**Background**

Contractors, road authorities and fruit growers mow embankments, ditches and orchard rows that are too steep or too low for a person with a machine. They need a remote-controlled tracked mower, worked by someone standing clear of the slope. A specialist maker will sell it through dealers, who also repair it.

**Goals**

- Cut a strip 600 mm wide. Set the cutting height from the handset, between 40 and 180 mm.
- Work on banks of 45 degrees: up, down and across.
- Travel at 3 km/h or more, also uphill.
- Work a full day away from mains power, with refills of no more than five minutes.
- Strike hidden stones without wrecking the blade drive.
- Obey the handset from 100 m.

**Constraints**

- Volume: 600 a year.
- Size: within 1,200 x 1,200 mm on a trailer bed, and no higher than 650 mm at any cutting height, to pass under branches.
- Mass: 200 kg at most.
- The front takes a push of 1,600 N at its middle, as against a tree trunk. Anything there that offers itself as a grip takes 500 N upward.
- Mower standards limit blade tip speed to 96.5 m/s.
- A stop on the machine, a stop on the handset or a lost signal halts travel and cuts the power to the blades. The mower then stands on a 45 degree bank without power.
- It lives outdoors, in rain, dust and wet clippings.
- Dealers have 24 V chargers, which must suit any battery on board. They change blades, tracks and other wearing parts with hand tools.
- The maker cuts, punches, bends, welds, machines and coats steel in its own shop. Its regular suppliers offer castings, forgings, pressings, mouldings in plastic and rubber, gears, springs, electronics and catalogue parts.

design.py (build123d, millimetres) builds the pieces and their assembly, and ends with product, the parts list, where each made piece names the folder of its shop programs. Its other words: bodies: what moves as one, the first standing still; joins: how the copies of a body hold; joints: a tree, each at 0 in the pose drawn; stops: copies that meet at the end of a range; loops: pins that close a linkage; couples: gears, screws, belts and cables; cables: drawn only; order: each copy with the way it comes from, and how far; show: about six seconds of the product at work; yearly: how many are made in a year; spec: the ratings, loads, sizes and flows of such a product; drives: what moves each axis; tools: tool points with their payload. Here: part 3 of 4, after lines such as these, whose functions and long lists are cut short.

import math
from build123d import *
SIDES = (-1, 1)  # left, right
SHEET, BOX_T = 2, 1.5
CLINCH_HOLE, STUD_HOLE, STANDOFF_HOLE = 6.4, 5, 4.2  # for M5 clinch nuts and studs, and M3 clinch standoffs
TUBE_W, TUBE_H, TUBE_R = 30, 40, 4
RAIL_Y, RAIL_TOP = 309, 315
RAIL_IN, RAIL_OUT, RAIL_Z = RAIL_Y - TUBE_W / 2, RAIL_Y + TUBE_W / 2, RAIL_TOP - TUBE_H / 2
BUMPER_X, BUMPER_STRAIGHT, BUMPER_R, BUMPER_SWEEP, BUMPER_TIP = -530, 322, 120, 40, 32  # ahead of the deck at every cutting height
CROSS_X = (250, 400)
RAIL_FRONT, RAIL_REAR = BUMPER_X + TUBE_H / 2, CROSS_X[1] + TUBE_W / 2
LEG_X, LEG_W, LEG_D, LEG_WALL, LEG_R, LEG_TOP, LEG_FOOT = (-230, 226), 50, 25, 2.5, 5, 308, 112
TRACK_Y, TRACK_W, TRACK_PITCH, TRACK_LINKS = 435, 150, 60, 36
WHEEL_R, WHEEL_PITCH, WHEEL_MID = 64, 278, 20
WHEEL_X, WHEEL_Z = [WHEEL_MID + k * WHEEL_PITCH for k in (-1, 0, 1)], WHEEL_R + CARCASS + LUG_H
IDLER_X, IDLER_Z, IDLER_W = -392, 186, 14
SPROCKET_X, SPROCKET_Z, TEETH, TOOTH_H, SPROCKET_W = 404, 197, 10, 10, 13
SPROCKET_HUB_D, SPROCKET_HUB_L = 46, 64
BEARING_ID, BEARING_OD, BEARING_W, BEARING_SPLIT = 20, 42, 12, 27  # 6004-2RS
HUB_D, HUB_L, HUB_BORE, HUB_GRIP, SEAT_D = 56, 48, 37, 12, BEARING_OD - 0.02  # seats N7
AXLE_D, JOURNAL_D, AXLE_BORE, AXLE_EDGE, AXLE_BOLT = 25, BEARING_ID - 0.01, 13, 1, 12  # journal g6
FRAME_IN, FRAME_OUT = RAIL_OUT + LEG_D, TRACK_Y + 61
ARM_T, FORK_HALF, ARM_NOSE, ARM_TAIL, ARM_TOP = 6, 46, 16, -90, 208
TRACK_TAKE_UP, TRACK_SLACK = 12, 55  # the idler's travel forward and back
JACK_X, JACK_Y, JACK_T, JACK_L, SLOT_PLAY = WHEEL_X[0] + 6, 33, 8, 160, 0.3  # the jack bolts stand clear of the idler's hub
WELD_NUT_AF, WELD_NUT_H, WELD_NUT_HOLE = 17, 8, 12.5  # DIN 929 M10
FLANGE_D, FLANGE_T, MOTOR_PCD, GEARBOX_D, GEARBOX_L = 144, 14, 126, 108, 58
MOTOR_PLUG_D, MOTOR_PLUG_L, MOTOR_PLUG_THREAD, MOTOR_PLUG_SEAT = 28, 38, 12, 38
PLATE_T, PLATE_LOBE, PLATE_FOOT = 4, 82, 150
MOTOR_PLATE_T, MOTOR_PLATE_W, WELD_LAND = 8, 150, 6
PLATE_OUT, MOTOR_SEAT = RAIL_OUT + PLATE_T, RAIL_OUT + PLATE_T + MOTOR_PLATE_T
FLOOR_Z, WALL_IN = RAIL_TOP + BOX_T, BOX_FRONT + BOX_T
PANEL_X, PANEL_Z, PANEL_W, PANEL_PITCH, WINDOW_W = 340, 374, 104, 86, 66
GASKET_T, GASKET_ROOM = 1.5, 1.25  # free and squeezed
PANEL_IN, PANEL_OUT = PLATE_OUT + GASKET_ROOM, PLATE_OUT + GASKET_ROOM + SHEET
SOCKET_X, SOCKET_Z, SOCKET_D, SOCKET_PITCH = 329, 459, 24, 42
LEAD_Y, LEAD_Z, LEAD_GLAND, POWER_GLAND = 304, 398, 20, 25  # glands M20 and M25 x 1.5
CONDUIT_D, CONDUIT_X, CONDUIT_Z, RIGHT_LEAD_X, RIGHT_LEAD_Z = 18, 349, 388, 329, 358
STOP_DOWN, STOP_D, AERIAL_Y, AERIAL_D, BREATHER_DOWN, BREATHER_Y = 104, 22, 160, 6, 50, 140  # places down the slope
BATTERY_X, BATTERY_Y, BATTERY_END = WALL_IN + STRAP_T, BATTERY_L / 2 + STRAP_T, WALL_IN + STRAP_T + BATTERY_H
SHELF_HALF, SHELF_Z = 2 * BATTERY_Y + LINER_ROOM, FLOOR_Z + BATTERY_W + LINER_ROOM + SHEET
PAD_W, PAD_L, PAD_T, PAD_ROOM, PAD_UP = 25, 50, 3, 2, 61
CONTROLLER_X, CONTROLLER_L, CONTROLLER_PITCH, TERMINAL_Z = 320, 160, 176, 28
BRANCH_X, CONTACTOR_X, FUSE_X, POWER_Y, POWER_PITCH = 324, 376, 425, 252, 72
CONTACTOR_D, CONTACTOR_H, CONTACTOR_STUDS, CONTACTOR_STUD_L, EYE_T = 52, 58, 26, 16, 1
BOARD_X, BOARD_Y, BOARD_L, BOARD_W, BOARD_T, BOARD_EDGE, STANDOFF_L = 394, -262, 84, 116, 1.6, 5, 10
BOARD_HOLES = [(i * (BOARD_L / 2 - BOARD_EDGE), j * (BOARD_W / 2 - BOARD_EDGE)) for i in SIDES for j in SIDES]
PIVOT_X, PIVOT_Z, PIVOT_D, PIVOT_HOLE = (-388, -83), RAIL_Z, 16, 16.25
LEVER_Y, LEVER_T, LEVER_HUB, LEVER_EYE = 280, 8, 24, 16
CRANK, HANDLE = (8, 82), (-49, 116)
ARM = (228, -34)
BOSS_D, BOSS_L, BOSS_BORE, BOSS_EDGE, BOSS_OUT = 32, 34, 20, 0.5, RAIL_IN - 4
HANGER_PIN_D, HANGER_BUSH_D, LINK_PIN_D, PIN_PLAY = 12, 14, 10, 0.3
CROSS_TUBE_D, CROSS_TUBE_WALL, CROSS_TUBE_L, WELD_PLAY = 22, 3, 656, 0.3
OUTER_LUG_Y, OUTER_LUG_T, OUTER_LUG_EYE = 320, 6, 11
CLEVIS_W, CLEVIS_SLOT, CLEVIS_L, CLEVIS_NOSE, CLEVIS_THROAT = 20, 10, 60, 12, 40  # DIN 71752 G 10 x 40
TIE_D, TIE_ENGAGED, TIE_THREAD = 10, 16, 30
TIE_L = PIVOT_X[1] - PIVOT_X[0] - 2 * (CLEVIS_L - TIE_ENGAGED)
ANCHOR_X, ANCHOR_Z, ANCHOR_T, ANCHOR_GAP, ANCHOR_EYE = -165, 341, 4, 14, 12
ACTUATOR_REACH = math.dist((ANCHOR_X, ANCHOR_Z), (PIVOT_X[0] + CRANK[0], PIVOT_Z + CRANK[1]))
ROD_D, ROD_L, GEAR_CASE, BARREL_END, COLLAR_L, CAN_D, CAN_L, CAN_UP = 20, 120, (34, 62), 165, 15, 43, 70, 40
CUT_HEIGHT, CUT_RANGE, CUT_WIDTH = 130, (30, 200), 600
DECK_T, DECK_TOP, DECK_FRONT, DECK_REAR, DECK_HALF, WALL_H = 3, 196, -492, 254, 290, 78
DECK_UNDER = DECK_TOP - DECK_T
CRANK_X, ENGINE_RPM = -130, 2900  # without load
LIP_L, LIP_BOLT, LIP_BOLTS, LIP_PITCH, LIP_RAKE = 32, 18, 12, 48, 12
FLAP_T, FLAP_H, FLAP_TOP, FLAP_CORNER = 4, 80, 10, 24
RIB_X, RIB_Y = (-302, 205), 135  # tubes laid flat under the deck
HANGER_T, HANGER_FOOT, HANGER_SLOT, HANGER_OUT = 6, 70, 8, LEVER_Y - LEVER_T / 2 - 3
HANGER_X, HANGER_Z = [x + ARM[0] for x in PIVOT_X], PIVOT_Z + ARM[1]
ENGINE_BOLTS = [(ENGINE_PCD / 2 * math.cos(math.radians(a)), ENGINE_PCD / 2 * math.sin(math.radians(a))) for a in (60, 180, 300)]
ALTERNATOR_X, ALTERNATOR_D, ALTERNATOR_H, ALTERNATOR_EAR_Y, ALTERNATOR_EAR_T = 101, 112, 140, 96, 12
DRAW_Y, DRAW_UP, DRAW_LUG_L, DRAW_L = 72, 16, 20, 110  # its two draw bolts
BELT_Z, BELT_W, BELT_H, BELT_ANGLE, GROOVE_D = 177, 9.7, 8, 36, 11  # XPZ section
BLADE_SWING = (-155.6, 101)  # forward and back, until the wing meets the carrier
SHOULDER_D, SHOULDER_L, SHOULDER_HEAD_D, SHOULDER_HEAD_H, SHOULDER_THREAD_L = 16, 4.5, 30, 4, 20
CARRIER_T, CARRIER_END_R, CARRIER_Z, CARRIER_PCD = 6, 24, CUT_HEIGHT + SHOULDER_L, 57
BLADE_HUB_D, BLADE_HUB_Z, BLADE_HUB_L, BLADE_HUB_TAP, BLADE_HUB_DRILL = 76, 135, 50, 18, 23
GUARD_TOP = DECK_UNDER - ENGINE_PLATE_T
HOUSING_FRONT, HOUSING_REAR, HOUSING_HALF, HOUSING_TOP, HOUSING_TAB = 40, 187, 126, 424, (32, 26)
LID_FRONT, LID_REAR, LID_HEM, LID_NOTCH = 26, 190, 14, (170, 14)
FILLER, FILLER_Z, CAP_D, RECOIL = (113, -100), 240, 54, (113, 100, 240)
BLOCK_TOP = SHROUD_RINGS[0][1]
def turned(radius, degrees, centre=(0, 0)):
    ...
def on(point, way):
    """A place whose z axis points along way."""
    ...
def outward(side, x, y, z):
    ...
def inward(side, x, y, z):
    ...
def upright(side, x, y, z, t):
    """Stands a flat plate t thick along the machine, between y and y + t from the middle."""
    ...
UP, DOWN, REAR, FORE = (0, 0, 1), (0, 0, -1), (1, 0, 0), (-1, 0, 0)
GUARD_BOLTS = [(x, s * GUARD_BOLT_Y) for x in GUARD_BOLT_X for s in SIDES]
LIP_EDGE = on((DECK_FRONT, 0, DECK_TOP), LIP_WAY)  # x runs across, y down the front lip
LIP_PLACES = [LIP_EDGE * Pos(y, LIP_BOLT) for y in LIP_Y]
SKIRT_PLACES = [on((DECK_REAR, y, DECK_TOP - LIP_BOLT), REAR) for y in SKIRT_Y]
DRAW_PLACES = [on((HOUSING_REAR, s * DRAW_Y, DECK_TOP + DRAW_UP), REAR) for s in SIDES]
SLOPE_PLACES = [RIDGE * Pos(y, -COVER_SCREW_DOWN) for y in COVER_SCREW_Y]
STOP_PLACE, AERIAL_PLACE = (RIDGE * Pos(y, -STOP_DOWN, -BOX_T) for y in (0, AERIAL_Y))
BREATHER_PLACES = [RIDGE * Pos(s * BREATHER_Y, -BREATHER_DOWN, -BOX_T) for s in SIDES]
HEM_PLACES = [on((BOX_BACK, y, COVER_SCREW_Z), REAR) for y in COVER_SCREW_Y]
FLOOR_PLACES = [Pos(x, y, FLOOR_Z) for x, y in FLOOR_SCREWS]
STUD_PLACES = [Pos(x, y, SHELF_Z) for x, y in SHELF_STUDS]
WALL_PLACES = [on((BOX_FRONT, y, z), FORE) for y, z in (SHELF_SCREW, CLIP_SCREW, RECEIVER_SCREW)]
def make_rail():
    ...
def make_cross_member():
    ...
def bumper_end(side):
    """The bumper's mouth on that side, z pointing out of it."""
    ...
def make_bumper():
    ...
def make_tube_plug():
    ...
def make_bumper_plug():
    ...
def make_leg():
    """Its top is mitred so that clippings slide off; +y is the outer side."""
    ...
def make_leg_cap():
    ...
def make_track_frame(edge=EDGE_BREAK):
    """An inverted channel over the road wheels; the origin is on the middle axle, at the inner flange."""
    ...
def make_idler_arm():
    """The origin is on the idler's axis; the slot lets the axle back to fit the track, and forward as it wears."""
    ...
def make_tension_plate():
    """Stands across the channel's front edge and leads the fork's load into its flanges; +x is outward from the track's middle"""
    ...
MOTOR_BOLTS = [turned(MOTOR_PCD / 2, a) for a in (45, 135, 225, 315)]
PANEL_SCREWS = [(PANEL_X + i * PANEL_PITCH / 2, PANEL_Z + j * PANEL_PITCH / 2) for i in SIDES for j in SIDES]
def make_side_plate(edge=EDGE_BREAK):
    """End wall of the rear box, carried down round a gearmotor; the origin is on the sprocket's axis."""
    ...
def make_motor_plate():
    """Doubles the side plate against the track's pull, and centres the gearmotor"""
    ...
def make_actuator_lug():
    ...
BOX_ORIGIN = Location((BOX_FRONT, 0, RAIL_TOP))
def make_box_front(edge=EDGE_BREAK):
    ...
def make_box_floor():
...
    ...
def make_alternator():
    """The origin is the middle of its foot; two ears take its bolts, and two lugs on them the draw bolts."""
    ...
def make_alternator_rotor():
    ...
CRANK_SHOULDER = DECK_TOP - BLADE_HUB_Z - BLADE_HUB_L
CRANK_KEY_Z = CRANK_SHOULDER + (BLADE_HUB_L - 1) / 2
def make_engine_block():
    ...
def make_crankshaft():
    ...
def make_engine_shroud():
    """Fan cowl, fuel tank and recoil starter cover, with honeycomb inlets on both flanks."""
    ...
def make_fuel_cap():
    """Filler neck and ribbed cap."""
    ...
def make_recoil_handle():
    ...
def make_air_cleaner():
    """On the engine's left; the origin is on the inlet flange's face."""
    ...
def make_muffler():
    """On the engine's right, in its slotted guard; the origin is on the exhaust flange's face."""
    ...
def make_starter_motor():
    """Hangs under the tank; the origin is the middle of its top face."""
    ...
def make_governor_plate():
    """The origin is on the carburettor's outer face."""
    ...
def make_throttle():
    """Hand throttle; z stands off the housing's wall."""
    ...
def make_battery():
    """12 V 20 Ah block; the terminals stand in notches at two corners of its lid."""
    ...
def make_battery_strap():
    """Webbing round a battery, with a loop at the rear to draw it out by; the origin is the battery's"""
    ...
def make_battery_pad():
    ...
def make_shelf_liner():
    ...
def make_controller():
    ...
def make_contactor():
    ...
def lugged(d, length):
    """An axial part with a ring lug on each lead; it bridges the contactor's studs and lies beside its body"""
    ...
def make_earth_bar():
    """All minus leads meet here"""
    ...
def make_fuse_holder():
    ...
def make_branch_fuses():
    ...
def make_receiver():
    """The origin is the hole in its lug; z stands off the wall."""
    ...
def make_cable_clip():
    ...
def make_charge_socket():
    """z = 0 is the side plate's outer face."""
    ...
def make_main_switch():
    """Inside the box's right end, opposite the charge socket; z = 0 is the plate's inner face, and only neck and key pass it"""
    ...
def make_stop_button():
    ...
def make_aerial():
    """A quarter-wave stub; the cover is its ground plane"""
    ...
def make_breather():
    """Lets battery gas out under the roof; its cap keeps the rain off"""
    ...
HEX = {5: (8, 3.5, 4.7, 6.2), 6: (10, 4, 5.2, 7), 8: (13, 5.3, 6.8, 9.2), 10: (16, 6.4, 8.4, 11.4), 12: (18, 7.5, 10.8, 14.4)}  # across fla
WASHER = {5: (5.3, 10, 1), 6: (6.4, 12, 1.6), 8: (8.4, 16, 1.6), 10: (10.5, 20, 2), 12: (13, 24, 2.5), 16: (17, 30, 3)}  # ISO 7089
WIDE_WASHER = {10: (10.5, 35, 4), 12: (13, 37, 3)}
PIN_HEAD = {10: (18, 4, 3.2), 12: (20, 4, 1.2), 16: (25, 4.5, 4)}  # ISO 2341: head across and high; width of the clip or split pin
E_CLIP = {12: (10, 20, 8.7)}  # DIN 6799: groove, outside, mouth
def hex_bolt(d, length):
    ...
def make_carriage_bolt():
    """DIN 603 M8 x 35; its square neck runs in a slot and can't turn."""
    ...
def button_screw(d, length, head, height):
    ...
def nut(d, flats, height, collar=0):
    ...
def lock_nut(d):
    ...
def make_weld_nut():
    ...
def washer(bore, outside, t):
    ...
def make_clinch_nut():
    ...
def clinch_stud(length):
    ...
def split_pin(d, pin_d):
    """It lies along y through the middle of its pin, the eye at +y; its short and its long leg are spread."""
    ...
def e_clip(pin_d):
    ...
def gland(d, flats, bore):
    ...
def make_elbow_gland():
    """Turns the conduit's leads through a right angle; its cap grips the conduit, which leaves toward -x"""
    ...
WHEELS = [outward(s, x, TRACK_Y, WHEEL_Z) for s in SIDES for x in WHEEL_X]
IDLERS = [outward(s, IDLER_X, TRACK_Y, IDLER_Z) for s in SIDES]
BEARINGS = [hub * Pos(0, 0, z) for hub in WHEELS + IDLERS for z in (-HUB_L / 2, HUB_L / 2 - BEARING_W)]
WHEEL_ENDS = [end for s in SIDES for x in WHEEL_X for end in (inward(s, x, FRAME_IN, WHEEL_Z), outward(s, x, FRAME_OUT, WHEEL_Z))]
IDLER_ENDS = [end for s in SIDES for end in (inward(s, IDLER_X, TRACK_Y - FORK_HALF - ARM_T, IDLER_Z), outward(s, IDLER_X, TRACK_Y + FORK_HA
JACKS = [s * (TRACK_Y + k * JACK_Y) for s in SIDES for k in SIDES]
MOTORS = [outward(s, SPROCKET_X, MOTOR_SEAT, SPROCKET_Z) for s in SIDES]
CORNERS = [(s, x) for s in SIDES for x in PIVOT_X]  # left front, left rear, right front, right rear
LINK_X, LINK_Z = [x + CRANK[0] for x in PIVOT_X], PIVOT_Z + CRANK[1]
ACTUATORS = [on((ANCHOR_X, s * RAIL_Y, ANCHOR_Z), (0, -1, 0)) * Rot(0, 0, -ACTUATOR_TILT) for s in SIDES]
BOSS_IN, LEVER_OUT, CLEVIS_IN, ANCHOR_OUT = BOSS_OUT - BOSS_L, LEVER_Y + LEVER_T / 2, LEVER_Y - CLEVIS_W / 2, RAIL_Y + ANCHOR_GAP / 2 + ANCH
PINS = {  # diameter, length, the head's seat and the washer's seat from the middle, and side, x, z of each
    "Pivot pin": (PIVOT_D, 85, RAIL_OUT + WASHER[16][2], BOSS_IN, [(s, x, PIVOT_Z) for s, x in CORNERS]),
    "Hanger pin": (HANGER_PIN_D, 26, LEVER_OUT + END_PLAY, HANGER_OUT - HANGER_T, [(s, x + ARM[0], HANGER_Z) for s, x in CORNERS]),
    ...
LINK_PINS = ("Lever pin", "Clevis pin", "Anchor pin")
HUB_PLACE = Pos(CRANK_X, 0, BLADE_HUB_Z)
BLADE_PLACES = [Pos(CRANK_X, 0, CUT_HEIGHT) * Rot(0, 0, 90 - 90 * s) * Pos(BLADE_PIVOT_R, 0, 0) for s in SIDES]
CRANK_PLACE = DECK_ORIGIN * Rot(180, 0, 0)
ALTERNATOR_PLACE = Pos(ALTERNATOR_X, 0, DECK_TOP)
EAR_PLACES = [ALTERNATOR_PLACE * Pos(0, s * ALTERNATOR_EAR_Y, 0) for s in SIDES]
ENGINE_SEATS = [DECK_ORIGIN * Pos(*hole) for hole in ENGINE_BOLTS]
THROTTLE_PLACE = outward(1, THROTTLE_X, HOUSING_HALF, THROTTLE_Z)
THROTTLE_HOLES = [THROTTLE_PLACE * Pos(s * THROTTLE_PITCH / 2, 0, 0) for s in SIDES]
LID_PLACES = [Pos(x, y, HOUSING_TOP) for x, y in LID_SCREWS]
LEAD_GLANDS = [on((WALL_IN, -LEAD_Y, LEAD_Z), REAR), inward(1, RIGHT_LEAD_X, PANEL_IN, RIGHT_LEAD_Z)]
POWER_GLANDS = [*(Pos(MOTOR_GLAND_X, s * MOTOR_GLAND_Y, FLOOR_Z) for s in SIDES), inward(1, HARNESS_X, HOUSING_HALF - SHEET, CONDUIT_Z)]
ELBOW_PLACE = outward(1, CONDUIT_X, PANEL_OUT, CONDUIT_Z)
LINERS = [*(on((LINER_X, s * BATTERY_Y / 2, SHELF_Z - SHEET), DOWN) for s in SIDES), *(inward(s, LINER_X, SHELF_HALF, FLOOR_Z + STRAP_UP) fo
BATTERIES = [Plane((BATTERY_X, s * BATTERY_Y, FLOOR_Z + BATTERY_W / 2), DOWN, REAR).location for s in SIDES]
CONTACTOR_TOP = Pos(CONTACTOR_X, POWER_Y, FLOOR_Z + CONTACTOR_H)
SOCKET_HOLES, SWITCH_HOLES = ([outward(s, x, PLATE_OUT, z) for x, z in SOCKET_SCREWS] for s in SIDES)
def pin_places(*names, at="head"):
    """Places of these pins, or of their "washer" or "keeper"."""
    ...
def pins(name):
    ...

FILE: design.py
def clips(*names):
    d = PINS[names[0]][0]
    return each(e_clip(d), [place * Rot(0, 0, -90) for place in pin_places(*names, at="keeper")], -PIN_HEAD[d][2] / 2)


def each(piece, places, up=0):
    """Copies of a piece, each raised along its place's z."""
    return [place * Pos(0, 0, up) * piece for place in places]


def behind(piece, places, depth):
    """Copies on the far side of a wall, facing away from it."""
    return [place * Pos(0, 0, -depth) * Rot(180, 0, 0) * piece for place in places]


if __name__ == "__main__":
    clinch_nut, cover_screw, mounting_screw = make_clinch_nut(), button_screw(5, 8, 9.5, 2.75), button_screw(5, 10, 9.5, 2.75)
    m5_nut, m6_bolt, m8_washer, m8_nut, m12_nut = lock_nut(5), hex_bolt(6, 20), washer(*WASHER[8]), lock_nut(8), lock_nut(12)
    m10_nut, m12_washer, m16_washer = nut(10, HEX[10][0], HEX[10][2]), washer(*WASHER[12]), washer(*WASHER[16])
    end_washer, end_bolt = washer(*WIDE_WASHER[10]), hex_bolt(10, 30)
    power_gland, power_gland_nut, lead_gland_nut = gland(POWER_GLAND, 29, CONDUIT_D + 0.5), nut(POWER_GLAND, 32, 5), nut(LEAD_GLAND, 26, 5)
    assembly = Compound(children=[
        *each(make_rail(), [Pos(RAIL_FRONT, s * RAIL_Y, RAIL_Z) for s in SIDES]),  # Rail
        *each(make_cross_member(), [Pos(x, 0, RAIL_Z) for x in CROSS_X]),  # Cross member
        Pos(BUMPER_X, 0, RAIL_TOP - TUBE_W / 2) * make_bumper(),  # Bumper-1
        *each(make_bumper_plug(), [Pos(BUMPER_X, 0, RAIL_TOP - TUBE_W / 2) * bumper_end(s) for s in SIDES]),  # Bumper plug
        *each(make_tube_plug(), [on((RAIL_REAR, s * RAIL_Y, RAIL_Z), REAR) for s in SIDES]),  # Tube plug
        *each(make_leg(), [Pos(x, s * (RAIL_OUT + LEG_D / 2), LEG_FOOT) * Rot(0, 0, 90 - 90 * s) for s in SIDES for x in LEG_X]),  # Leg
        *each(make_leg_cap(), [on((x, s * (RAIL_OUT + LEG_D / 2), LEG_TOP - LEG_D / 2), (0, s, 1)) for s in SIDES for x in LEG_X]),  # Leg cap
        *each(make_track_frame(), [Pos(WHEEL_MID, s * FRAME_IN, WHEEL_Z) * Rot(0, 0, 90 - 90 * s) for s in SIDES]),  # Track frame
        *each(make_idler_arm(), [upright(s, IDLER_X, y, IDLER_Z, ARM_T) for s in SIDES for y in (TRACK_Y - FORK_HALF - ARM_T, TRACK_Y + FORK_HALF)]),  # Idler arm
        *each(make_tension_plate(), [Plane((JACK_X + JACK_T / 2, s * TRACK_Y, IDLER_Z), (0, s, 0), (s, 0, 0)).location for s in SIDES]),  # Tension plate
        *each(make_weld_nut(), [on((JACK_X, y, IDLER_Z), FORE) for y in JACKS]),  # Weld nut
        *each(make_side_plate(), [upright(s, SPROCKET_X, RAIL_OUT, SPROCKET_Z, PLATE_T) for s in SIDES]),  # Side plate
        *each(make_motor_plate(), [upright(s, SPROCKET_X, PLATE_OUT, SPROCKET_Z, MOTOR_PLATE_T) for s in SIDES]),  # Motor plate
        *each(make_actuator_lug(), [upright(s, ANCHOR_X, y, ANCHOR_Z, ANCHOR_T) for s in SIDES for y in (2 * RAIL_Y - ANCHOR_OUT, ANCHOR_OUT - ANCHOR_T)]),  # Actuator lug
        BOX_ORIGIN * make_box_floor(),  # Box floor-1
        BOX_ORIGIN * make_box_front(),  # Box front-1
        BOX_ORIGIN * make_box_cover(),  # Box cover-1
        BOX_ORIGIN * cover_seal(-1),  # Left cover seal-1
        BOX_ORIGIN * cover_seal(1),  # Right cover seal-1
        *behind(clinch_nut, SLOPE_PLACES, 2 * BOX_T),  # Clinch nut
        *behind(clinch_nut, HEM_PLACES + FLOOR_PLACES, BOX_T),  # Clinch nut
        *behind(clinch_nut, LID_PLACES + THROTTLE_HOLES, SHEET),  # Clinch nut
        *behind(clinch_nut, WALL_PLACES[:1], BOX_T + SHEET),  # Clinch nut
        *each(cover_screw, SLOPE_PLACES),  # Cover screw
        *each(cover_screw, HEM_PLACES, BOX_T),  # Cover screw
        *each(cover_screw, LID_PLACES, SHEET),  # Cover screw
        *each(make_panel_gasket(), [outward(s, PANEL_X, PLATE_OUT, PANEL_Z) for s in SIDES]),  # Panel gasket
        outward(-1, PANEL_X, PANEL_IN, PANEL_Z) * make_access_panel(),  # Access panel-1
        outward(1, PANEL_X, PANEL_IN, PANEL_Z) * make_gland_panel(),  # Gland panel-1
        *each(cover_screw, [outward(s, x, PLATE_OUT, z) for s in SIDES for x, z in PANEL_SCREWS], GASKET_ROOM + SHEET),  # Panel screw
        *each(make_road_wheel(), WHEELS),  # Road wheel
        *each(make_idler(), IDLERS),  # Idler
        *each(sleeve(BEARING_OD, BEARING_SPLIT + 0.1, BEARING_W), BEARINGS),  # Bearing outer ring

        *each(sleeve(BEARING_SPLIT, BEARING_ID, BEARING_W), BEARINGS),  # Bearing inner ring
        *each(make_bearing_spacer(), WHEELS + IDLERS, BEARING_W - HUB_L / 2),  # Bearing spacer
        *each(make_wheel_axle(), WHEELS),  # Wheel axle
        *each(make_idler_axle(), IDLERS),  # Idler axle
        *each(make_wheel_spacer(), WHEELS, HUB_L / 2),  # Wheel spacer
        *each(make_idler_spacer(), IDLERS, HUB_L / 2),  # Idler spacer
        *each(m12_washer, WHEEL_ENDS),  # Axle washer
        *each(hex_bolt(AXLE_BOLT, 170), WHEEL_ENDS[1::2], WASHER[12][2]),  # Axle bolt
        *each(m12_nut, WHEEL_ENDS[::2], WASHER[12][2]),  # Axle nut
        *each(washer(*WIDE_WASHER[12]), IDLER_ENDS),  # Idler washer
        *each(hex_bolt(AXLE_BOLT, 130), IDLER_ENDS[1::2], WIDE_WASHER[12][2]),  # Idler bolt
        *each(m12_nut, IDLER_ENDS[::2], WIDE_WASHER[12][2]),  # Axle nut
        *each(hex_bolt(10, JACK_L), [on((IDLER_X + AXLE_D / 2 + JACK_L, y, IDLER_Z), REAR) for y in JACKS]),  # Tension bolt
        *each(m10_nut, [on((JACK_X + JACK_T, y, IDLER_Z), REAR) for y in JACKS]),  # Tension nut
        *each(make_gearmotor(), MOTORS),  # Gearmotor
        *each(make_gearmotor_shaft(), MOTORS),  # Gearmotor shaft
        *behind(hex_bolt(8, 25), [motor * Pos(*hole) for motor in MOTORS for hole in MOTOR_BOLTS], PLATE_T + MOTOR_PLATE_T),  # Motor bolt
        *each(make_motor_plug(), [motor * MOTOR_SOCKET for motor in MOTORS]),  # Motor plug
        *each(make_sprocket_key(), MOTORS, SPROCKET_KEY_Z),  # Sprocket key
        *each(make_sprocket(), MOTORS, TRACK_Y - MOTOR_SEAT),  # Sprocket
        *each(end_washer, MOTORS, SHAFT_SHOULDER + SPROCKET_HUB_L),  # End washer
        *each(end_bolt, MOTORS, SHAFT_SHOULDER + SPROCKET_HUB_L + WIDE_WASHER[10][2]),  # End bolt
        *each(make_track(), [on((0, s * TRACK_Y, 0), (0, -1, 0)) for s in SIDES]),  # Track
        *each(make_front_lever(), [upright(s, PIVOT_X[0], LEVER_OUT - LEVER_T, PIVOT_Z, LEVER_T) for s in SIDES]),  # Front lever
        *each(make_rear_lever(), [upright(s, PIVOT_X[1], LEVER_OUT - LEVER_T, PIVOT_Z, LEVER_T) for s in SIDES]),  # Rear lever
        *each(make_lever_lug(), [upright(s, PIVOT_X[0], OUTER_LUG_Y, PIVOT_Z, OUTER_LUG_T) for s in SIDES]),  # Lever lug
        outward(1, PIVOT_X[0] + HANDLE[0], -CROSS_TUBE_L / 2, PIVOT_Z + HANDLE[1]) * make_cross_tube(),  # Cross tube-1
        *each(make_cross_tube_plug(), [outward(s, PIVOT_X[0] + HANDLE[0], CROSS_TUBE_L / 2, PIVOT_Z + HANDLE[1]) for s in SIDES]),  # Cross tube plug
        *each(make_lever_boss(), [outward(s, x, BOSS_IN, PIVOT_Z) for s, x in CORNERS]),  # Lever boss
        *each(sleeve(BOSS_BORE + 0.04, PIVOT_D + 0.04, BOSS_L - 2, 0.4), [outward(s, x, BOSS_IN + 1, PIVOT_Z) for s, x in CORNERS]),  # Pivot bush
        *each(sleeve(HANGER_BUSH_D + 0.04, HANGER_PIN_D + 0.04, LEVER_T, 0.2), [inward(s, x + ARM[0], LEVER_OUT, HANGER_Z) for s, x in CORNERS]),  # Hanger bush
        *pins("Pivot pin"),  # Pivot pin
        *each(m16_washer, [outward(s, x, y, PIVOT_Z) for y in (RAIL_OUT, BOSS_OUT) for s, x in CORNERS] + pin_places("Pivot pin", at="washer")),  # Pivot washer
        *each(split_pin(4, PIVOT_D), pin_places("Pivot pin", at="keeper")),  # Pivot split pin
        *pins("Hanger pin"),  # Hanger pin
        *each(m12_washer, [outward(s, x + ARM[0], HANGER_OUT, HANGER_Z) for s, x in CORNERS] + pin_places("Hanger pin", at="washer")),  # Hanger washer
        *clips("Hanger pin"),  # Hanger clip
        *pins("Lever pin"),  # Lever pin
        *pins("Clevis pin"),  # Clevis pin
        *pins("Anchor pin"),  # Anchor pin
        *each(washer(*WASHER[10]), pin_places(*LINK_PINS, at="washer")),  # Link washer
        *each(split_pin(PIN_HEAD[LINK_PIN_D][2], LINK_PIN_D), pin_places(*LINK_PINS, at="keeper")),  # Link split pin
        *each(make_tie_rod(), [on((LINK_X[0] + CLEVIS_L - TIE_ENGAGED, s * LEVER_Y, LINK_Z), REAR) for s in SIDES]),  # Tie rod
        *each(make_clevis(), [on((x, s * LEVER_Y, LINK_Z), (0, -1, 0)) * Rot(0, 0, 180 * k) for s in SIDES for k, x in enumerate(LINK_X)]),  # Clevis
        *each(m10_nut, [on((x, s * LEVER_Y, LINK_Z), way) for s in SIDES for x, way in zip(LINK_X, (REAR, FORE))], CLEVIS_L),  # Clevis nut
        *each(make_actuator_case(), ACTUATORS),  # Actuator case
        *each(make_actuator_motor(), [place * on((-GEAR_CASE[1] - 6, CAN_UP, 0), FORE) for place in ACTUATORS]),  # Actuator motor
        *each(make_actuator_end_bell(), [place * on((-GEAR_CASE[1] - 6 - CAN_L, CAN_UP, 0), FORE) for place in ACTUATORS]),  # Actuator end bell
        *each(sleeve(33, ROD_D + 0.1, COLLAR_L, 1), [place * on((COLLAR_L - BARREL_END, 0, 0), FORE) for place in ACTUATORS]),  # Actuator wiper cap
        *each(make_actuator_rod(), [place * Pos(-ACTUATOR_REACH, 0, 0) for place in ACTUATORS]),  # Actuator rod
        DECK_ORIGIN * make_deck_top(),  # Deck top-1
        DECK_ORIGIN * make_left_deck_wall(),  # Left deck wall-1
        DECK_ORIGIN * make_right_deck_wall(),  # Right deck wall-1
        Pos(CRANK_X, 0, GUARD_TOP) * make_engine_plate(),  # Engine plate-1
        *each(make_cross_rib(), [Pos(x, 0, DECK_UNDER - TUBE_W / 2) for x in RIB_X]),  # Cross rib
        *each(make_long_rib(), [Pos(sum(RIB_X) / 2, s * RIB_Y, DECK_UNDER - TUBE_W / 2) * Rot(0, 0, 90) for s in SIDES]),  # Long rib
        *each(make_hanger(), [upright(s, HANGER_X[0], HANGER_OUT - HANGER_T, HANGER_Z, HANGER_T) for s in SIDES]),  # Hanger
        *each(make_rear_hanger(), [upright(s, HANGER_X[1], HANGER_OUT - HANGER_T, HANGER_Z, HANGER_T) for s in SIDES]),  # Rear hanger
        DECK_ORIGIN * make_alternator_housing(),  # Alternator housing-1
        Pos(LID_FRONT, 0, HOUSING_TOP) * make_alternator_lid(),  # Alternator lid-1
        LIP_EDGE * make_toe_guard(),  # Toe guard-1
        *each(hex_bolt(6, 10), TOE_BOLTS),  # Toe guard bolt
        *each(make_flap(), [place * Rot(0, 0, 180) * Pos(-LIP_PITCH / 2, 0, 0) for place in LIP_PLACES[::2]]),  # Flap
        *each(washer(*WASHER[6]), LIP_PLACES, FLAP_T),  # Flap washer
        *each(hex_bolt(6, 16), LIP_PLACES, FLAP_T + WASHER[6][2]),  # Flap bolt
        on((DECK_REAR, 0, DECK_TOP - LIP_BOLT), REAR) * make_rear_skirt(),  # Rear skirt-1
        on((DECK_REAR + FLAP_T, 0, DECK_TOP - LIP_BOLT), REAR) * make_skirt_strip(),  # Skirt strip-1
        *each(m6_bolt, SKIRT_PLACES, FLAP_T + SHEET),  # Skirt bolt
        *behind(lock_nut(6), SKIRT_PLACES, DECK_T),  # Skirt nut
        DECK_ORIGIN * make_engine_block(),  # Engine block-1
        CRANK_PLACE * make_crankshaft(),  # Crankshaft-1
        DECK_ORIGIN * make_engine_shroud(),  # Engine shroud-1
        DECK_ORIGIN * Pos(*FILLER, FILLER_Z) * make_fuel_cap(),  # Fuel cap-1
        DECK_ORIGIN * Pos(*RECOIL) * Rot(0, 0, 40) * make_recoil_handle(),  # Recoil handle-1
        DECK_ORIGIN * Pos(-140, -105, 125) * make_air_cleaner(),  # Air cleaner-1
        DECK_ORIGIN * Pos(-170, 75, 110) * make_muffler(),  # Muffler-1
        DECK_ORIGIN * Pos(134, -88, BLOCK_TOP) * make_starter_motor(),  # Starter motor-1
        DECK_ORIGIN * on((0, -152, 150), (0, -1, 0)) * make_governor_plate(),  # Governor plate-1
        *behind(m8_washer, ENGINE_SEATS, DECK_TOP - GUARD_TOP),  # Engine washer
        *behind(hex_bolt(8, 30), ENGINE_SEATS, DECK_TOP - GUARD_TOP + WASHER[8][2]),  # Engine bolt
        CRANK_PLACE * Pos(0, 0, CRANK_KEY_Z) * make_key(),  # Key-1
        HUB_PLACE * make_blade_hub(),  # Blade hub-1
        *behind(end_washer, [HUB_PLACE], 0),  # End washer
        *behind(end_bolt, [HUB_PLACE], WIDE_WASHER[10][2]),  # End bolt
        Pos(CRANK_X, 0, CARRIER_Z) * make_blade_carrier(),  # Blade carrier-1
        *behind(hex_bolt(8, 20), [Pos(CRANK_X + x, y, CARRIER_Z) for x, y in CARRIER_BOLTS], 0),  # Carrier bolt
        *each(make_blade(), BLADE_PLACES),  # Blade
        *each(make_shoulder_bolt(), BLADE_PLACES),  # Blade bolt
        *each(lock_nut(10), BLADE_PLACES, SHOULDER_L + CARRIER_T),  # Blade nut
        ALTERNATOR_PLACE * make_alternator(),  # Alternator-1
        ALTERNATOR_PLACE * make_alternator_rotor(),  # Alternator rotor-1
        *behind(make_carriage_bolt(), EAR_PLACES, DECK_TOP - GUARD_TOP),  # Alternator bolt
        *each(m8_washer, EAR_PLACES, ALTERNATOR_EAR_T),  # Alternator washer
        *each(m8_nut, EAR_PLACES, ALTERNATOR_EAR_T + WASHER[8][2]),  # Alternator nut
        *each(hex_bolt(8, DRAW_L), DRAW_PLACES),  # Draw bolt
        *behind(m8_nut, DRAW_PLACES, SHEET),  # Draw nut
        Pos(CRANK_X, 0, BELT_Z) * make_v_belt(),  # V-belt-1
        Pos(CRANK_X, 0, GUARD_TOP) * make_belt_guard(),  # Belt guard-1
        *behind(hex_bolt(6, 10), [Pos(x, y, GUARD_TOP) for x, y in GUARD_BOLTS], SHEET),  # Guard bolt
        THROTTLE_PLACE * make_throttle(),  # Throttle-1
        *each(make_battery(), BATTERIES),  # Battery
        *each(make_battery_strap(), BATTERIES),  # Battery strap
        Pos(WALL_IN, 0, FLOOR_Z) * make_controller_shelf(),  # Controller shelf-1
        *each(clinch_stud(15), STUD_PLACES, -SHEET),  # Shelf stud
        *each(make_shelf_liner(), LINERS),  # Shelf liner
        *each(cover_screw, FLOOR_PLACES[:2], SHEET),  # Shelf screw
        *each(cover_screw, WALL_PLACES[:1]),  # Shelf screw
        *each(make_battery_clamp(), STUD_PLACES[2:]),  # Battery clamp
        *each(make_battery_pad(), [on((BATTERY_END + PAD_ROOM, s * BATTERY_Y, FLOOR_Z + PAD_UP), FORE) for s in SIDES]),  # Battery pad
        *each(washer(*WASHER[5]), STUD_PLACES[2:], SHEET),  # Clamp washer
        Pos(CONTROLLER_X, 0, SHELF_Z) * make_controller(),  # Motor controller-1
        Pos(BRANCH_X, POWER_Y, FLOOR_Z) * make_branch_fuses(),  # Branch fuses-1
        Pos(CONTACTOR_X, POWER_Y, FLOOR_Z) * make_contactor(),  # Contactor-1
        CONTACTOR_TOP * lugged(9, 24),  # Precharge resistor-1
        CONTACTOR_TOP * Pos(0, 0, EYE_T) * Rot(0, 0, 180) * lugged(9, 10),  # Bypass diode-1
        *each(nut(8, HEX[8][0], HEX[8][2]), [CONTACTOR_TOP * Pos(s * CONTACTOR_STUDS / 2, 0, 2 * EYE_T) for s in SIDES]),  # Terminal nut
        Pos(FUSE_X, POWER_Y, FLOOR_Z) * make_fuse_holder(),  # Main fuse-1
        Pos(BRANCH_X, -POWER_Y, FLOOR_Z) * make_earth_bar(),  # Earth bar-1
        *each(mounting_screw, FLOOR_PLACES[2:] + THROTTLE_HOLES, 4),  # Mounting screw
        *each(mounting_screw, SWITCH_HOLES),  # Mounting screw
        *each(button_screw(5, 16, 9.5, 2.75), SOCKET_HOLES, 3),  # Socket screw
        *each(button_screw(5, 12, 9.5, 2.75), WALL_PLACES[1:]),  # Wall screw
        *behind(make_cable_clip(), WALL_PLACES[1:2], BOX_T),  # Cable clip
        *behind(make_receiver(), WALL_PLACES[2:], BOX_T),  # Receiver
        *behind(m5_nut, WALL_PLACES[1:], BOX_T + 3),  # Mounting nut
        *each(m5_nut, STUD_PLACES[:2], 4),  # Mounting nut
        *each(m5_nut, STUD_PLACES[2:], SHEET + WASHER[5][2]),  # Mounting nut
        *behind(m5_nut, SOCKET_HOLES, PLATE_T),  # Mounting nut
        *each(sleeve(STANDOFF_HOLE, 3, STANDOFF_L), [Pos(BOARD_X + x, BOARD_Y + y, RAIL_TOP) for x, y in BOARD_HOLES]),  # Standoff
        Pos(BOARD_X, BOARD_Y, RAIL_TOP + STANDOFF_L) * make_relay_board(),  # Relay board-1
        *each(button_screw(3, 6, 5.6, 2.4), [Pos(BOARD_X + x, BOARD_Y + y, RAIL_TOP + STANDOFF_L + BOARD_T) for x, y in BOARD_HOLES]),  # Board screw
        outward(-1, SOCKET_X, PLATE_OUT, SOCKET_Z) * make_charge_socket(),  # Charge socket-1
        outward(1, SOCKET_X, RAIL_OUT, SOCKET_Z) * make_main_switch(),  # Main switch-1
        STOP_PLACE * make_stop_button(),  # Emergency stop button-1
        *behind(nut(STOP_D, 27, 6), [STOP_PLACE], BOX_T),  # Stop button nut
        AERIAL_PLACE * make_aerial(),  # Aerial-1
        *behind(nut(AERIAL_D, HEX[6][0], HEX[6][2]), [AERIAL_PLACE], BOX_T),  # Aerial nut
        *each(gland(LEAD_GLAND, 24, 12), LEAD_GLANDS),  # Lead gland
        *behind(lead_gland_nut, LEAD_GLANDS[:1], BOX_T),  # Lead gland nut
        *behind(lead_gland_nut, LEAD_GLANDS[1:], SHEET),  # Lead gland nut
        *each(power_gland, POWER_GLANDS),  # Power gland
        ELBOW_PLACE * make_elbow_gland(),  # Elbow gland-1
        *behind(power_gland_nut, POWER_GLANDS[:2], BOX_T),  # Power gland nut
        *behind(power_gland_nut, [POWER_GLANDS[2], ELBOW_PLACE], SHEET),  # Power gland nut
        *each(make_breather(), BREATHER_PLACES),  # Breather
        *behind(power_gland_nut, BREATHER_PLACES, BOX_T),  # Power gland nut
    ])


# The product

def named(piece, *numbers):
    return [f"{piece}-{n}" for n in numbers]


def run(piece, first, last):
    return named(piece, *range(first, last + 1))


def made(material, finish, *names):
    return {name: {"folder": name.lower().replace(" ", "_"), "material": material, "finish": finish} for name in names}


def standard(size, *names, finish="zinc steel"):
    return {name: {"bought": size, "finish": finish} for name in names}


def part(bought, material, finish, grams, *threads):
    return {"bought": bought, "material": material, "finish": finish, "grams": grams, **({"threads": list(threads)} if threads else {})}


def thread(d, pitch, start, end, male=False):
    return {"male": male, "d": d, "pitch": pitch, "from": list(start), "to": list(end)}


def tapped(pieces, name, *threads):
    pieces[name]["threads"] = list(threads)


S235, BLACK, YELLOW_ZINC = "mild steel S235", "black paint", "#c8925a paint"
ENGINE = f"single-cylinder petrol engine (vertical-shaft mower motor) 224 cc 4.5 kW with 24 V electric start, governed to {ENGINE_RPM} rpm without load"
GEARMOTOR = "geared brushless motor 24 V 1000 W 3000 rpm, 32:1, with Hall encoder, 6 N m brake and keyed socket"
ACTUATOR = "linear actuator 24 V 50 W 1500 N, self-locking, 180 mm between eyes, limit switches set to 62 mm stroke, suppressed motor"
ALTERNATOR = "alternator 28 V 1500 W with regulator and pulley"
PIECES = {
    **made(S235, BLACK, "Rail", "Cross member", "Bumper", "Leg", "Leg cap", "Track frame", "Idler arm", "Tension plate", "Side plate", "Motor plate", "Actuator lug",
           "Front lever", "Rear lever", "Lever lug", "Cross tube", "Lever boss", "Deck top", "Left deck wall", "Right deck wall", "Hanger", "Rear hanger",
           "Engine plate", "Cross rib", "Long rib", "Toe guard"),
    **made("steel DC01", BLACK, "Box floor", "Box front", "Box cover", "Access panel", "Controller shelf", "Battery clamp", "Alternator housing", "Alternator lid",
           "Belt guard", "Skirt strip", "Gland panel"),
    **made("ductile iron", "zinc steel", "Road wheel"),
    **made("ductile iron", BLACK, "Idler", "Sprocket"),
    **made("steel C45", "zinc steel", "Wheel axle", "Idler axle", "Blade hub", "Bearing spacer", "Wheel spacer", "Idler spacer"),
    **made(S235, "zinc steel", "Tie rod"),
    **made("wear steel 450 HB", BLACK, "Blade", "Blade carrier"),
    **made("rubber EPDM", "#3a3838 rubber", "Flap", "Rear skirt", "Panel gasket"),
    **made("FR4", "green", "Relay board"),
    **standard("BEARING 6004-2RS", "Bearing outer ring", "Bearing inner ring", finish="steel"),
    **standard("ISO4017 M12x170", "Axle bolt", finish=YELLOW_ZINC),
    **standard("ISO4017 M12x130", "Idler bolt", finish=YELLOW_ZINC),
    **standard("ISO7040 M12", "Axle nut"),
    **standard("ISO7089 M12", "Axle washer", finish=YELLOW_ZINC),
    **standard("ISO7089 M12", "Hanger washer"),
    **standard(f"ISO4017 M10x{JACK_L}", "Tension bolt"),
    **standard("ISO4017 M10x30 thread lock", "End bolt"),
    **standard("ISO4032 M10", "Clevis nut", "Tension nut"),
    **standard("ISO7040 M10", "Blade nut"),
    **standard("ISO4017 M8x20 thread lock", "Carrier bolt"),
    **standard("ISO4017 M8x25 thread lock", "Motor bolt"),
    **standard("ISO4017 M8x30 thread lock", "Engine bolt"),
    **standard("ISO7089 M8", "Alternator washer", "Engine washer"),
    **standard(f"ISO4017 M8x{DRAW_L}", "Draw bolt"),
    **standard("ISO4032 M8", "Terminal nut"),
    **standard("ISO7040 M8", "Alternator nut", "Draw nut"),
    **standard("ISO4017 M6x20", "Skirt bolt"),
    **standard("ISO4017 M6x16 thread lock", "Flap bolt"),
    **standard("ISO4017 M6x10 thread lock", "Toe guard bolt", "Guard bolt"),
    **standard("ISO7089 M6", "Flap washer"),
    **standard("ISO7040 M6", "Skirt nut"),
    **standard("ISO7089 M16", "Pivot washer"),
    **standard("ISO7089 M10", "Link washer"),
    **standard("ISO7380 M5x8 thread lock", "Cover screw", "Panel screw", "Shelf screw"),
    **standard("ISO7380 M5x10 thread lock", "Mounting screw"),
    **standard("ISO7380 M5x12", "Wall screw"),
    **standard("ISO7380 M5x16", "Socket screw"),
    **standard("ISO7040 M5", "Mounting nut"),
    **standard("ISO7089 M5", "Clamp washer"),
    **standard("CLINCH M5", "Clinch nut"),
    **standard("STUD M5x15", "Shelf stud"),
    **standard("STANDOFF M3x10", "Standoff"),
    **standard("ISO7045 M3x6 thread lock", "Board screw"),
    **standard("ISO4032 M6", "Aerial nut"),
    **{name: part(f"{'grooved' if d in E_CLIP else 'ISO 2341 B'} clevis pin {d} x {length}", S235, "zinc steel", round(d * d * (length + 9) / 162)) for name,
       (d, length, *_) in PINS.items()},
    "Pivot split pin": {**part("ISO 1234 split pin 4 x 32, legs spread after fitting", S235, "zinc steel", 3), "set": True},
    **standard("DIN6799 10", "Hanger clip", finish="blackened steel"),
    "Link split pin": {**part("ISO 1234 split pin 3.2 x 20, legs spread after fitting", S235, "zinc steel", 1), "set": True},
    "Weld nut": part("DIN 929 weld nut M10", "cold-heading steel C10C", BLACK, 11, thread(10, 1.5, (0, 0, -1.2), (0, 0, WELD_NUT_H))),
    "Alternator bolt": part("DIN 603 carriage bolt M8 x 35", "bolt steel 23MnB4", "zinc steel", 21, thread(8, 1.25, (0, 0, -35), (0, 0, -13), True)),
    "Blade bolt": part("mower blade shoulder bolt M10, 10.9, hardened shoulder 16 x 4.5", "alloy steel 42CrMo4", "zinc steel", 36,
                       thread(10, 1.5, (0, 0, SHOULDER_L + SHOULDER_THREAD_L), (0, 0, SHOULDER_L + 2), True)),
    "Idler washer": part("ISO 7093 wide washer 13 x 37 x 3", S235, YELLOW_ZINC, 22),
    "End washer": part("shaft end washer 10.5 x 35 x 4", S235, "zinc steel", 27),
    "Key": part("DIN 6885 A parallel key 8 x 7 x 32", "steel C45", "steel", 13),
    "Sprocket key": part("DIN 6885 B parallel key 8 x 7 x 56", "steel C45", "steel", 25),
    "Pivot bush": part("oiled sintered bronze bush 16 x 20 x 32", "sintered bronze", "bronze", 25),
    "Hanger bush": part("wrapped bronze bush 12 x 14 x 8", "phosphor bronze", "bronze", 3),
    "Clevis": part("DIN 71752 clevis G 10 x 40, M10", S235, YELLOW_ZINC, 110, thread(10, 1.5, (CLEVIS_L, 0, 0), (CLEVIS_THROAT, 0, 0))),
    "Tube plug": {**part("ribbed plug for 40 x 30 x 2 tube", "LDPE", "black plastic", 4), "flexible": True},
    "Bumper plug": {**part("ribbed plug for 40 x 30 x 4 tube", "LDPE", "black plastic", 4), "flexible": True},
    "Cross tube plug": {**part("ribbed plug for 22 x 3 round tube", "LDPE", "black plastic", 1), "flexible": True},
    **{f"{hand} cover seal": part("self-adhesive EPDM foam edge seal for 1.5 mm sheet, 220 long", "foam", "black rubber", 6) for hand in ("Left", "Right")},
    "Track": part("rubber track belt 150 x 60 x 36 with steel links and cords", "rubber NR", "#38393f rubber", 10000),
    "V-belt": part("cogged wedge belt XPZ 750, 9.7 x 8", "rubber CR", "black rubber", 55),
    "Gearmotor": part(GEARMOTOR, "aluminium A380", BLACK, 7500, *(thread(8, 1.25, (*hole, 0), (*hole, FLANGE_T)) for hole in MOTOR_BOLTS),
                      thread(MOTOR_PLUG_D, 1.5, MOTOR_SOCKET.position, (MOTOR_SOCKET * Pos(0, 0, -MOTOR_PLUG_THREAD - 1)).position)),
    "Motor plug": part("keyed circular plug M28, IP67, with three 60 A and eight signal contacts", "PA6-GF30", "black plastic", 60,
                       thread(MOTOR_PLUG_D, 1.5, (0, 0, 0), (0, 0, -MOTOR_PLUG_THREAD), True)),
    "Gearmotor shaft": part(GEARMOTOR, "alloy steel 42CrMo4", "steel", 550,
                            thread(10, 1.5, (0, 0, SHAFT_SHOULDER + SPROCKET_HUB_L - 1), (0, 0, SHAFT_SHOULDER + SPROCKET_HUB_L - 33))),
    "Actuator case": part(ACTUATOR, "aluminium A380", "aluminium", 520),
    "Actuator motor": part(ACTUATOR, "steel DC01", "#2c3340 paint", 380),
    "Actuator end bell": part(ACTUATOR, "aluminium A380", "aluminium", 20),
    "Actuator wiper cap": part(ACTUATOR, "PA6-GF30", "black plastic", 10),
    "Actuator rod": part(ACTUATOR, "aluminium 6061-T6", "aluminium", 110),
    "Engine block": part(ENGINE, "aluminium A380", "aluminium", 12100, *(thread(8, 1.25, (*hole, 0), (*hole, 24)) for hole in ENGINE_BOLTS)),
    "Crankshaft": part(ENGINE, "alloy steel 42CrMo4", "steel", 950, thread(10, 1.5, (0, 0, CRANK_SHOULDER + BLADE_HUB_L - 1), (0, 0, CRANK_SHOULDER + BLADE_HUB_L - 33))),
    "Engine shroud": part(ENGINE, "PA6", "#34363e plastic", 1600),
    "Fuel cap": part(ENGINE, "PA6", "black plastic", 80),
    "Recoil handle": part(ENGINE, "PA6", "black plastic", 40),
    "Air cleaner": part(ENGINE, "PP", "#26272e plastic", 350),
    "Muffler": part(ENGINE, "steel DC01", BLACK, 900),
    "Starter motor": part(ENGINE, "steel DC01", "#26272e paint", 900),
    "Governor plate": part(ENGINE, "steel DC01", "dark grey paint", 70),

    "Alternator": part(ALTERNATOR, "aluminium A380", "dark grey paint", 3400,
                       *(thread(8, 1.25, (DRAW_LUG_L / 2, s * DRAW_Y, DRAW_UP), (-DRAW_LUG_L / 2, s * DRAW_Y, DRAW_UP)) for s in SIDES)),
    "Alternator rotor": part(ALTERNATOR, "steel C45", "zinc steel", 690),
    "Throttle": part("mower throttle lever with Bowden cable", "PA6", "dark grey plastic", 120),
    "Battery": part("sealed lead battery 12 V 20 Ah", "ABS", "black plastic", 5700),
    "Battery strap": part("battery pull strap, sewn loop of 20 mm webbing", "fabric", "red plastic", 10),
    "Battery pad": part("self-adhesive EPDM foam tape 25 x 3, 50 long", "foam", "black rubber", 1),
    "Shelf liner": part("self-adhesive EPDM foam tape 10 x 5, 50 long", "foam", "black rubber", 1),
    "Motor controller": part("two-channel brushless motor controller 24 V 2 x 50 A, 2 x 120 A peak, with RC inputs, neutral interlock, fan, "
                             "and an enable input that feeds its brake outputs", "aluminium 6063-T6", "aluminium", 800),
    "Contactor": part("sealed DC contactor 24 V coil 250 A with auxiliary contact", "PA6-GF30", "black plastic", 360,
                      *(thread(8, 1.25, (x, 0, CONTACTOR_H + CONTACTOR_STUD_L), (x, 0, CONTACTOR_H), True) for x in (-CONTACTOR_STUDS / 2, CONTACTOR_STUDS / 2))),
    "Precharge resistor": part("wirewound resistor 100 ohm 10 W with M8 ring lugs", "copper", "white plastic", 10),
    "Bypass diode": part("Schottky diode 45 V 30 A with M8 ring lugs", "copper", "black plastic", 7),
    "Earth bar": part("bus bar 250 A with three M8 studs", "PA6-GF30", "black plastic", 90),
    "Main fuse": part("bolt-down fuse 32 V 175 A in its holder", "PA6-GF30", "black plastic", 70),
    "Branch fuses": part("three-way fuse block 32 V with an 80 A strip fuse and 15 A and 10 A blade fuses", "PA6-GF30", "black plastic", 90),
    "Main switch": part("battery master switch 24 V 250 A with M8 studs", "PA6-GF30", "red plastic", 150,
                        *(thread(5, 0.8, (s * SOCKET_PITCH / 2, 0, 0), (s * SOCKET_PITCH / 2, 0, -10)) for s in SIDES)),
    "Charge socket": part("charging socket 24 V 10 A with sprung flap", "PA6", "black plastic", 30),
    "Receiver": part("2.4 GHz six-channel radio receiver 5 V with aerial socket", "ABS", "black plastic", 20),
    "Aerial": part("2.4 GHz bulkhead stub aerial", "TPU", "black plastic", 15, thread(AERIAL_D, 1, (0, 0, 0), (0, 0, -10), True)),
    "Emergency stop button": part("emergency stop button 22 mm, latching, 24 V 10 A, IP65", "PA6", "red plastic", 45,
                                  thread(STOP_D, 1, (0, 0, 0), (0, 0, -14), True)),
    "Stop button nut": part("panel nut M22 x 1", "PA6", "black plastic", 3, thread(STOP_D, 1, (0, 0, 0), (0, 0, 6))),
    "Cable clip": part("screw-down cable clip", "PA6", "black plastic", 2),
    "Lead gland": part("cable gland M20 x 1.5 for 6 to 12 mm, with a two-hole insert where two leads pass", "PA6", "black plastic", 9,
                       thread(LEAD_GLAND, 1.5, (0, 0, 0), (0, 0, -8), True)),
    "Lead gland nut": part("gland lock nut M20 x 1.5", "PA6", "black plastic", 2, thread(LEAD_GLAND, 1.5, (0, 0, 0), (0, 0, 5))),
    "Breather": part("hooded vent plug M25 x 1.5", "PA6", "black plastic", 8, thread(POWER_GLAND, 1.5, (0, 0, 0), (0, 0, -8), True)),
    "Power gland": part("cable gland M25 x 1.5 for 13 to 18 mm", "PA6", "black plastic", 15, thread(POWER_GLAND, 1.5, (0, 0, 0), (0, 0, -8), True)),
    "Elbow gland": part("90 degree elbow gland M25 x 1.5 for 18 mm corrugated conduit, IP66", "PA6", "black plastic", 25,
                        thread(POWER_GLAND, 1.5, (0, 0, 0), (0, 0, -8), True)),
    "Power gland nut": part("gland lock nut M25 x 1.5", "PA6", "black plastic", 3, thread(POWER_GLAND, 1.5, (0, 0, 0), (0, 0, 5))),
}
tapped(PIECES, "Tie rod", thread(TIE_D, 1.5, (0, 0, 0), (0, 0, TIE_THREAD), True), thread(TIE_D, 1.5, (0, 0, TIE_L), (0, 0, TIE_L - TIE_THREAD), True))

HANDS = {1: "left", 2: "right"}
OUT = {1: (0, -1, 0), 2: (0, 1, 0)}
IN = {1: OUT[2], 2: OUT[1]}
ACROSS = (0, 1, 0)
FREE_WHEELS = [*((f"{HANDS[k]} wheel {n}", f"Road wheel-{3 * k - 3 + n}", k) for k in HANDS for n in (1, 2, 3)),
               *((f"{HANDS[k]} idler", f"Idler-{k}", k) for k in HANDS)]
ACTUATOR_FIXED = ("case", "motor", "end bell", "wiper cap")
ENGINE_PARTS = [f"{name}-1" for name in PIECES if PIECES[name].get("bought") == ENGINE]

# Tracks and V-belt run round their wheels, but are listed with the frame and the deck
# The alternator slides 24 mm forward and 24 back on two captive draw bolts, and is then clamped; it is listed with the deck
# The clevises are set by half turns to level the deck, and are then locked; each is listed with its tie rod
BODIES = {
    "frame": ["Rail-1"],
    **{name: [wheel, *named("Bearing outer ring", 2 * n + 1, 2 * n + 2)] for n, (name, wheel, _) in enumerate(FREE_WHEELS)},
    "front levers": ["Cross tube-1", *(f"{p}-{k}" for p in ("Cross tube plug", "Front lever", "Lever lug", "Lever pin", "Link washer", "Link split pin") for k in HANDS),
                     *(f"{p}-{n}" for p in ("Lever boss", "Pivot bush", "Hanger bush") for n in (1, 3))],
    "deck": ["Deck top-1", "Left deck wall-1", "Right deck wall-1", "Engine plate-1", "Alternator housing-1", "Alternator lid-1", "Toe guard-1", "Rear skirt-1",
             "Skirt strip-1", "Alternator-1", "V-belt-1", "Belt guard-1", "Throttle-1", "Power gland-3", "Power gland nut-3",
             *(name for name in ENGINE_PARTS if name != "Crankshaft-1"), *run("Clinch nut", 19, 24), *run("Cover screw", 9, 12), *run("Mounting screw", 9, 10),
             *named("Hanger pin", 1, 3), *named("Hanger clip", 1, 3), *named("Hanger washer", 1, 3, 5, 7),
             *(name for piece, count in (("Hanger", 2), ("Rear hanger", 2), ("Cross rib", 2), ("Long rib", 2), ("Toe guard bolt", 2), ("Flap", 6),
                                         ("Flap washer", 12), ("Flap bolt", 12), ("Skirt bolt", 6), ("Skirt nut", 6), ("Engine bolt", 3), ("Engine washer", 3),
                                         ("Alternator bolt", 2), ("Alternator washer", 2), ("Alternator nut", 2), ("Draw bolt", 2), ("Draw nut", 2),
                                         ("Guard bolt", 4)) for name in run(piece, 1, count))],
    "blade": ["Crankshaft-1", "Key-1", "Blade hub-1", "End washer-3", "End bolt-3", "Blade carrier-1", *run("Carrier bolt", 1, 4), *run("Blade bolt", 1, 2),
              *run("Blade nut", 1, 2)],
    **{f"swinging blade {n}": [f"Blade-{n}"] for n in (1, 2)},
    "alternator rotor": ["Alternator rotor-1"],
}
for k, hand in HANDS.items():
    BODIES[f"{hand} sprocket"] = [f"{p}-{k}" for p in ("Gearmotor shaft", "Sprocket key", "Sprocket", "End washer", "End bolt")]
    BODIES[f"{hand} rear lever"] = [f"Rear lever-{k}", f"Hanger washer-{2 * k + 4}",
                                    *(f"{p}-{2 * k}" for p in ("Lever boss", "Pivot bush", "Hanger bush", "Hanger pin", "Hanger washer", "Hanger clip"))]
    BODIES[f"{hand} tie rod"] = [f"Tie rod-{k}", *named("Clevis", 2 * k - 1, 2 * k), *named("Clevis nut", 2 * k - 1, 2 * k),
                                 f"Clevis pin-{k}", f"Link washer-{k + 2}", f"Link split pin-{k + 2}"]
    BODIES[f"{hand} actuator"] = [f"Actuator {p}-{k}" for p in ACTUATOR_FIXED]
    BODIES[f"{hand} actuator rod"] = [f"Actuator rod-{k}"]
    BODIES[f"{hand} idler axle"] = [f"Idler axle-{k}", f"Idler spacer-{k}", f"Bearing spacer-{k + 6}", *named("Idler washer", 2 * k - 1, 2 * k),
                                    f"Idler bolt-{k}", f"Axle nut-{k + 6}", *named("Bearing inner ring", 2 * k + 11, 2 * k + 12)]
    BODIES.update({f"jack {n}": [f"Tension bolt-{n}", f"Tension nut-{n}"] for n in (2 * k - 1, 2 * k)})


def joined(how, piece, *others):
    return [[piece, other, how] for other in others]


# All welds are MIG fillets, but for the projection-welded nuts. The box's seams are welded all along, so that they are tight; the deck's ribs and
# the alternator housing are stitched.
JOINS = [
    *joined("weld", "Box floor-1", "Cross member-2", "Side plate-1", "Side plate-2"),
    *joined("weld", "Box front-1", "Box floor-1", "Cross member-1", "Side plate-1", "Side plate-2"),
    *joined("weld", "Cross tube-1", "Front lever-1", "Front lever-2", "Lever lug-1", "Lever lug-2"),
    *joined("weld", "Deck top-1", "Left deck wall-1", "Right deck wall-1", "Alternator housing-1", *run("Hanger", 1, 2), *run("Rear hanger", 1, 2),
            "Engine plate-1", *run("Cross rib", 1, 2), *run("Long rib", 1, 2)),
    *(join for rib in run("Cross rib", 1, 2) for join in joined("weld", rib, "Left deck wall-1", "Right deck wall-1", *run("Long rib", 1, 2))),
    *joined("press", "Bumper-1", "Bumper plug-1", "Bumper plug-2"),
    *joined("press", "Cross tube-1", "Cross tube plug-1", "Cross tube plug-2"),
    *joined("press", "Box cover-1", *run("Clinch nut", 1, 4)),
    *joined("glue", "Box cover-1", "Left cover seal-1", "Right cover seal-1"),
    *joined("press", "Box floor-1", *run("Clinch nut", 5, 18), *run("Standoff", 1, 4)),
    *joined("press", "Alternator housing-1", *run("Clinch nut", 19, 24)),
    *joined("press", "Controller shelf-1", "Clinch nut-25", *run("Shelf stud", 1, 4)),
    *joined("glue", "Controller shelf-1", *run("Shelf liner", 1, 4)),
    *(join for n, (_, wheel, _) in enumerate(FREE_WHEELS) for join in joined("press", wheel, *named("Bearing outer ring", 2 * n + 1, 2 * n + 2))),
]
for k in HANDS:
    pair = (2 * k - 1, 2 * k)
    JOINS += joined("weld", f"Rail-{k}", "Bumper-1", "Cross member-1", "Cross member-2", f"Side plate-{k}", *named("Leg", *pair), *named("Actuator lug", *pair))
    JOINS += joined("weld", f"Track frame-{k}", *named("Leg", *pair), *named("Idler arm", *pair))
    JOINS += joined("weld", f"Tension plate-{k}", f"Track frame-{k}", *named("Idler arm", *pair), *named("Weld nut", *pair))
    JOINS += joined("weld", f"Side plate-{k}", f"Leg-{2 * k}", f"Motor plate-{k}") + joined("tie", f"Battery-{k}", f"Battery strap-{k}")
    JOINS += joined("press", f"Rail-{k}", f"Tube plug-{k}") + joined("glue", f"Battery clamp-{k}", f"Battery pad-{k}")
    for n, crank in zip(pair, (f"Front lever-{k}", f"Rear lever-{k}")):
        JOINS += [[f"Leg-{n}", f"Leg cap-{n}", "weld"], [crank, f"Lever boss-{n}", "weld"], [f"Lever boss-{n}", f"Pivot bush-{n}", "press"],
                  [crank, f"Hanger bush-{n}", "press"]]


def lever_angle(cut_height):
    """Degrees that the levers turn from where they are drawn."""
    return math.degrees(math.asin((ARM[1] + cut_height - CUT_HEIGHT) / math.hypot(*ARM)) - math.atan2(ARM[1], ARM[0]))


def stroke(cut_height):
    """Millimetres that the actuators push out from where they are drawn."""
    pin = turned(math.hypot(*CRANK), math.degrees(math.atan2(CRANK[1], CRANK[0])) + lever_angle(cut_height), (PIVOT_X[0], PIVOT_Z))
    return round(math.dist(pin, (ANCHOR_X, ANCHOR_Z)) - ACTUATOR_REACH, 2)


def hinge(name, base, moves, at, axis=ACROSS, **more):
    return {"name": name, "type": "hinge", "on": base, "moves": moves, "at": list(at), "axis": list(axis), **more}


FORWARD = (0, -1, 0)  # a wheel that turns positively about it rolls toward the bumper
JACK_BACK = 360 * TRACK_SLACK / 1.5  # degrees that a tension bolt is backed off to let its idler right back
JOINTS = [
    *({"name": f"jack {n}", "type": "screw", "on": "frame", "moves": f"jack {n}", "at": [JACK_X, y, IDLER_Z], "axis": list(REAR), "pitch": 1.5,
       "range": [0, JACK_BACK], "holds_by": [f"Tension nut-{n}", f"Tension plate-{(n + 1) // 2}"]} for n, y in enumerate(JACKS, 1)),
    # Bolts and idlers also go 12 mm forward as a track wears; these ranges stop at the length of a new track
    *({"name": f"{hand} tension", "type": "slide", "on": "frame", "moves": f"{hand} idler axle", "at": list(IDLERS[k - 1].position), "axis": list(REAR),
       "range": [0, TRACK_SLACK], "after": {f"jack {n}": JACK_BACK for n in (2 * k - 1, 2 * k)}, "holds_by": [f"Idler washer-{2 * k}", f"Idler arm-{2 * k}"]}
      for k, hand in HANDS.items()),
    *(hinge(name, f"{name} axle" if "idler" in name else "frame", name, place.position, FORWARD) for (name, _, _), place in zip(FREE_WHEELS, WHEELS + IDLERS)),
    hinge("front levers", "frame", "front levers", (PIVOT_X[0], 0, PIVOT_Z), FORWARD),
    hinge("deck", "front levers", "deck", (HANGER_X[0], 0, HANGER_Z)),
    hinge("blade", "deck", "blade", (CRANK_X, 0, DECK_TOP), DOWN),
    *(hinge(f"swinging blade {n}", "blade", f"swinging blade {n}", place.position, UP, range=list(BLADE_SWING), holds_by="load")
      for n, place in enumerate(BLADE_PLACES, 1)),
    hinge("alternator", "deck", "alternator rotor", (ALTERNATOR_X, 0, DECK_TOP), DOWN),
]
LOOPS, DRIVES = [], [{"joint": "blade", "by": ["Engine block-1", "Crankshaft-1"], "rated": 14, "peak": 15, "speed": ENGINE_RPM * 6}]
COUPLES = [{"follows": "alternator", "drive": "blade", "between": ["Alternator rotor-1", "Blade hub-1"], "belt": "V-belt-1"},
           *({"follows": name, "drive": f"{HANDS[k]} sprocket", "between": [wheel, f"Sprocket-{k}"], "belt": f"Track-{k}"} for name, wheel, k in FREE_WHEELS)]
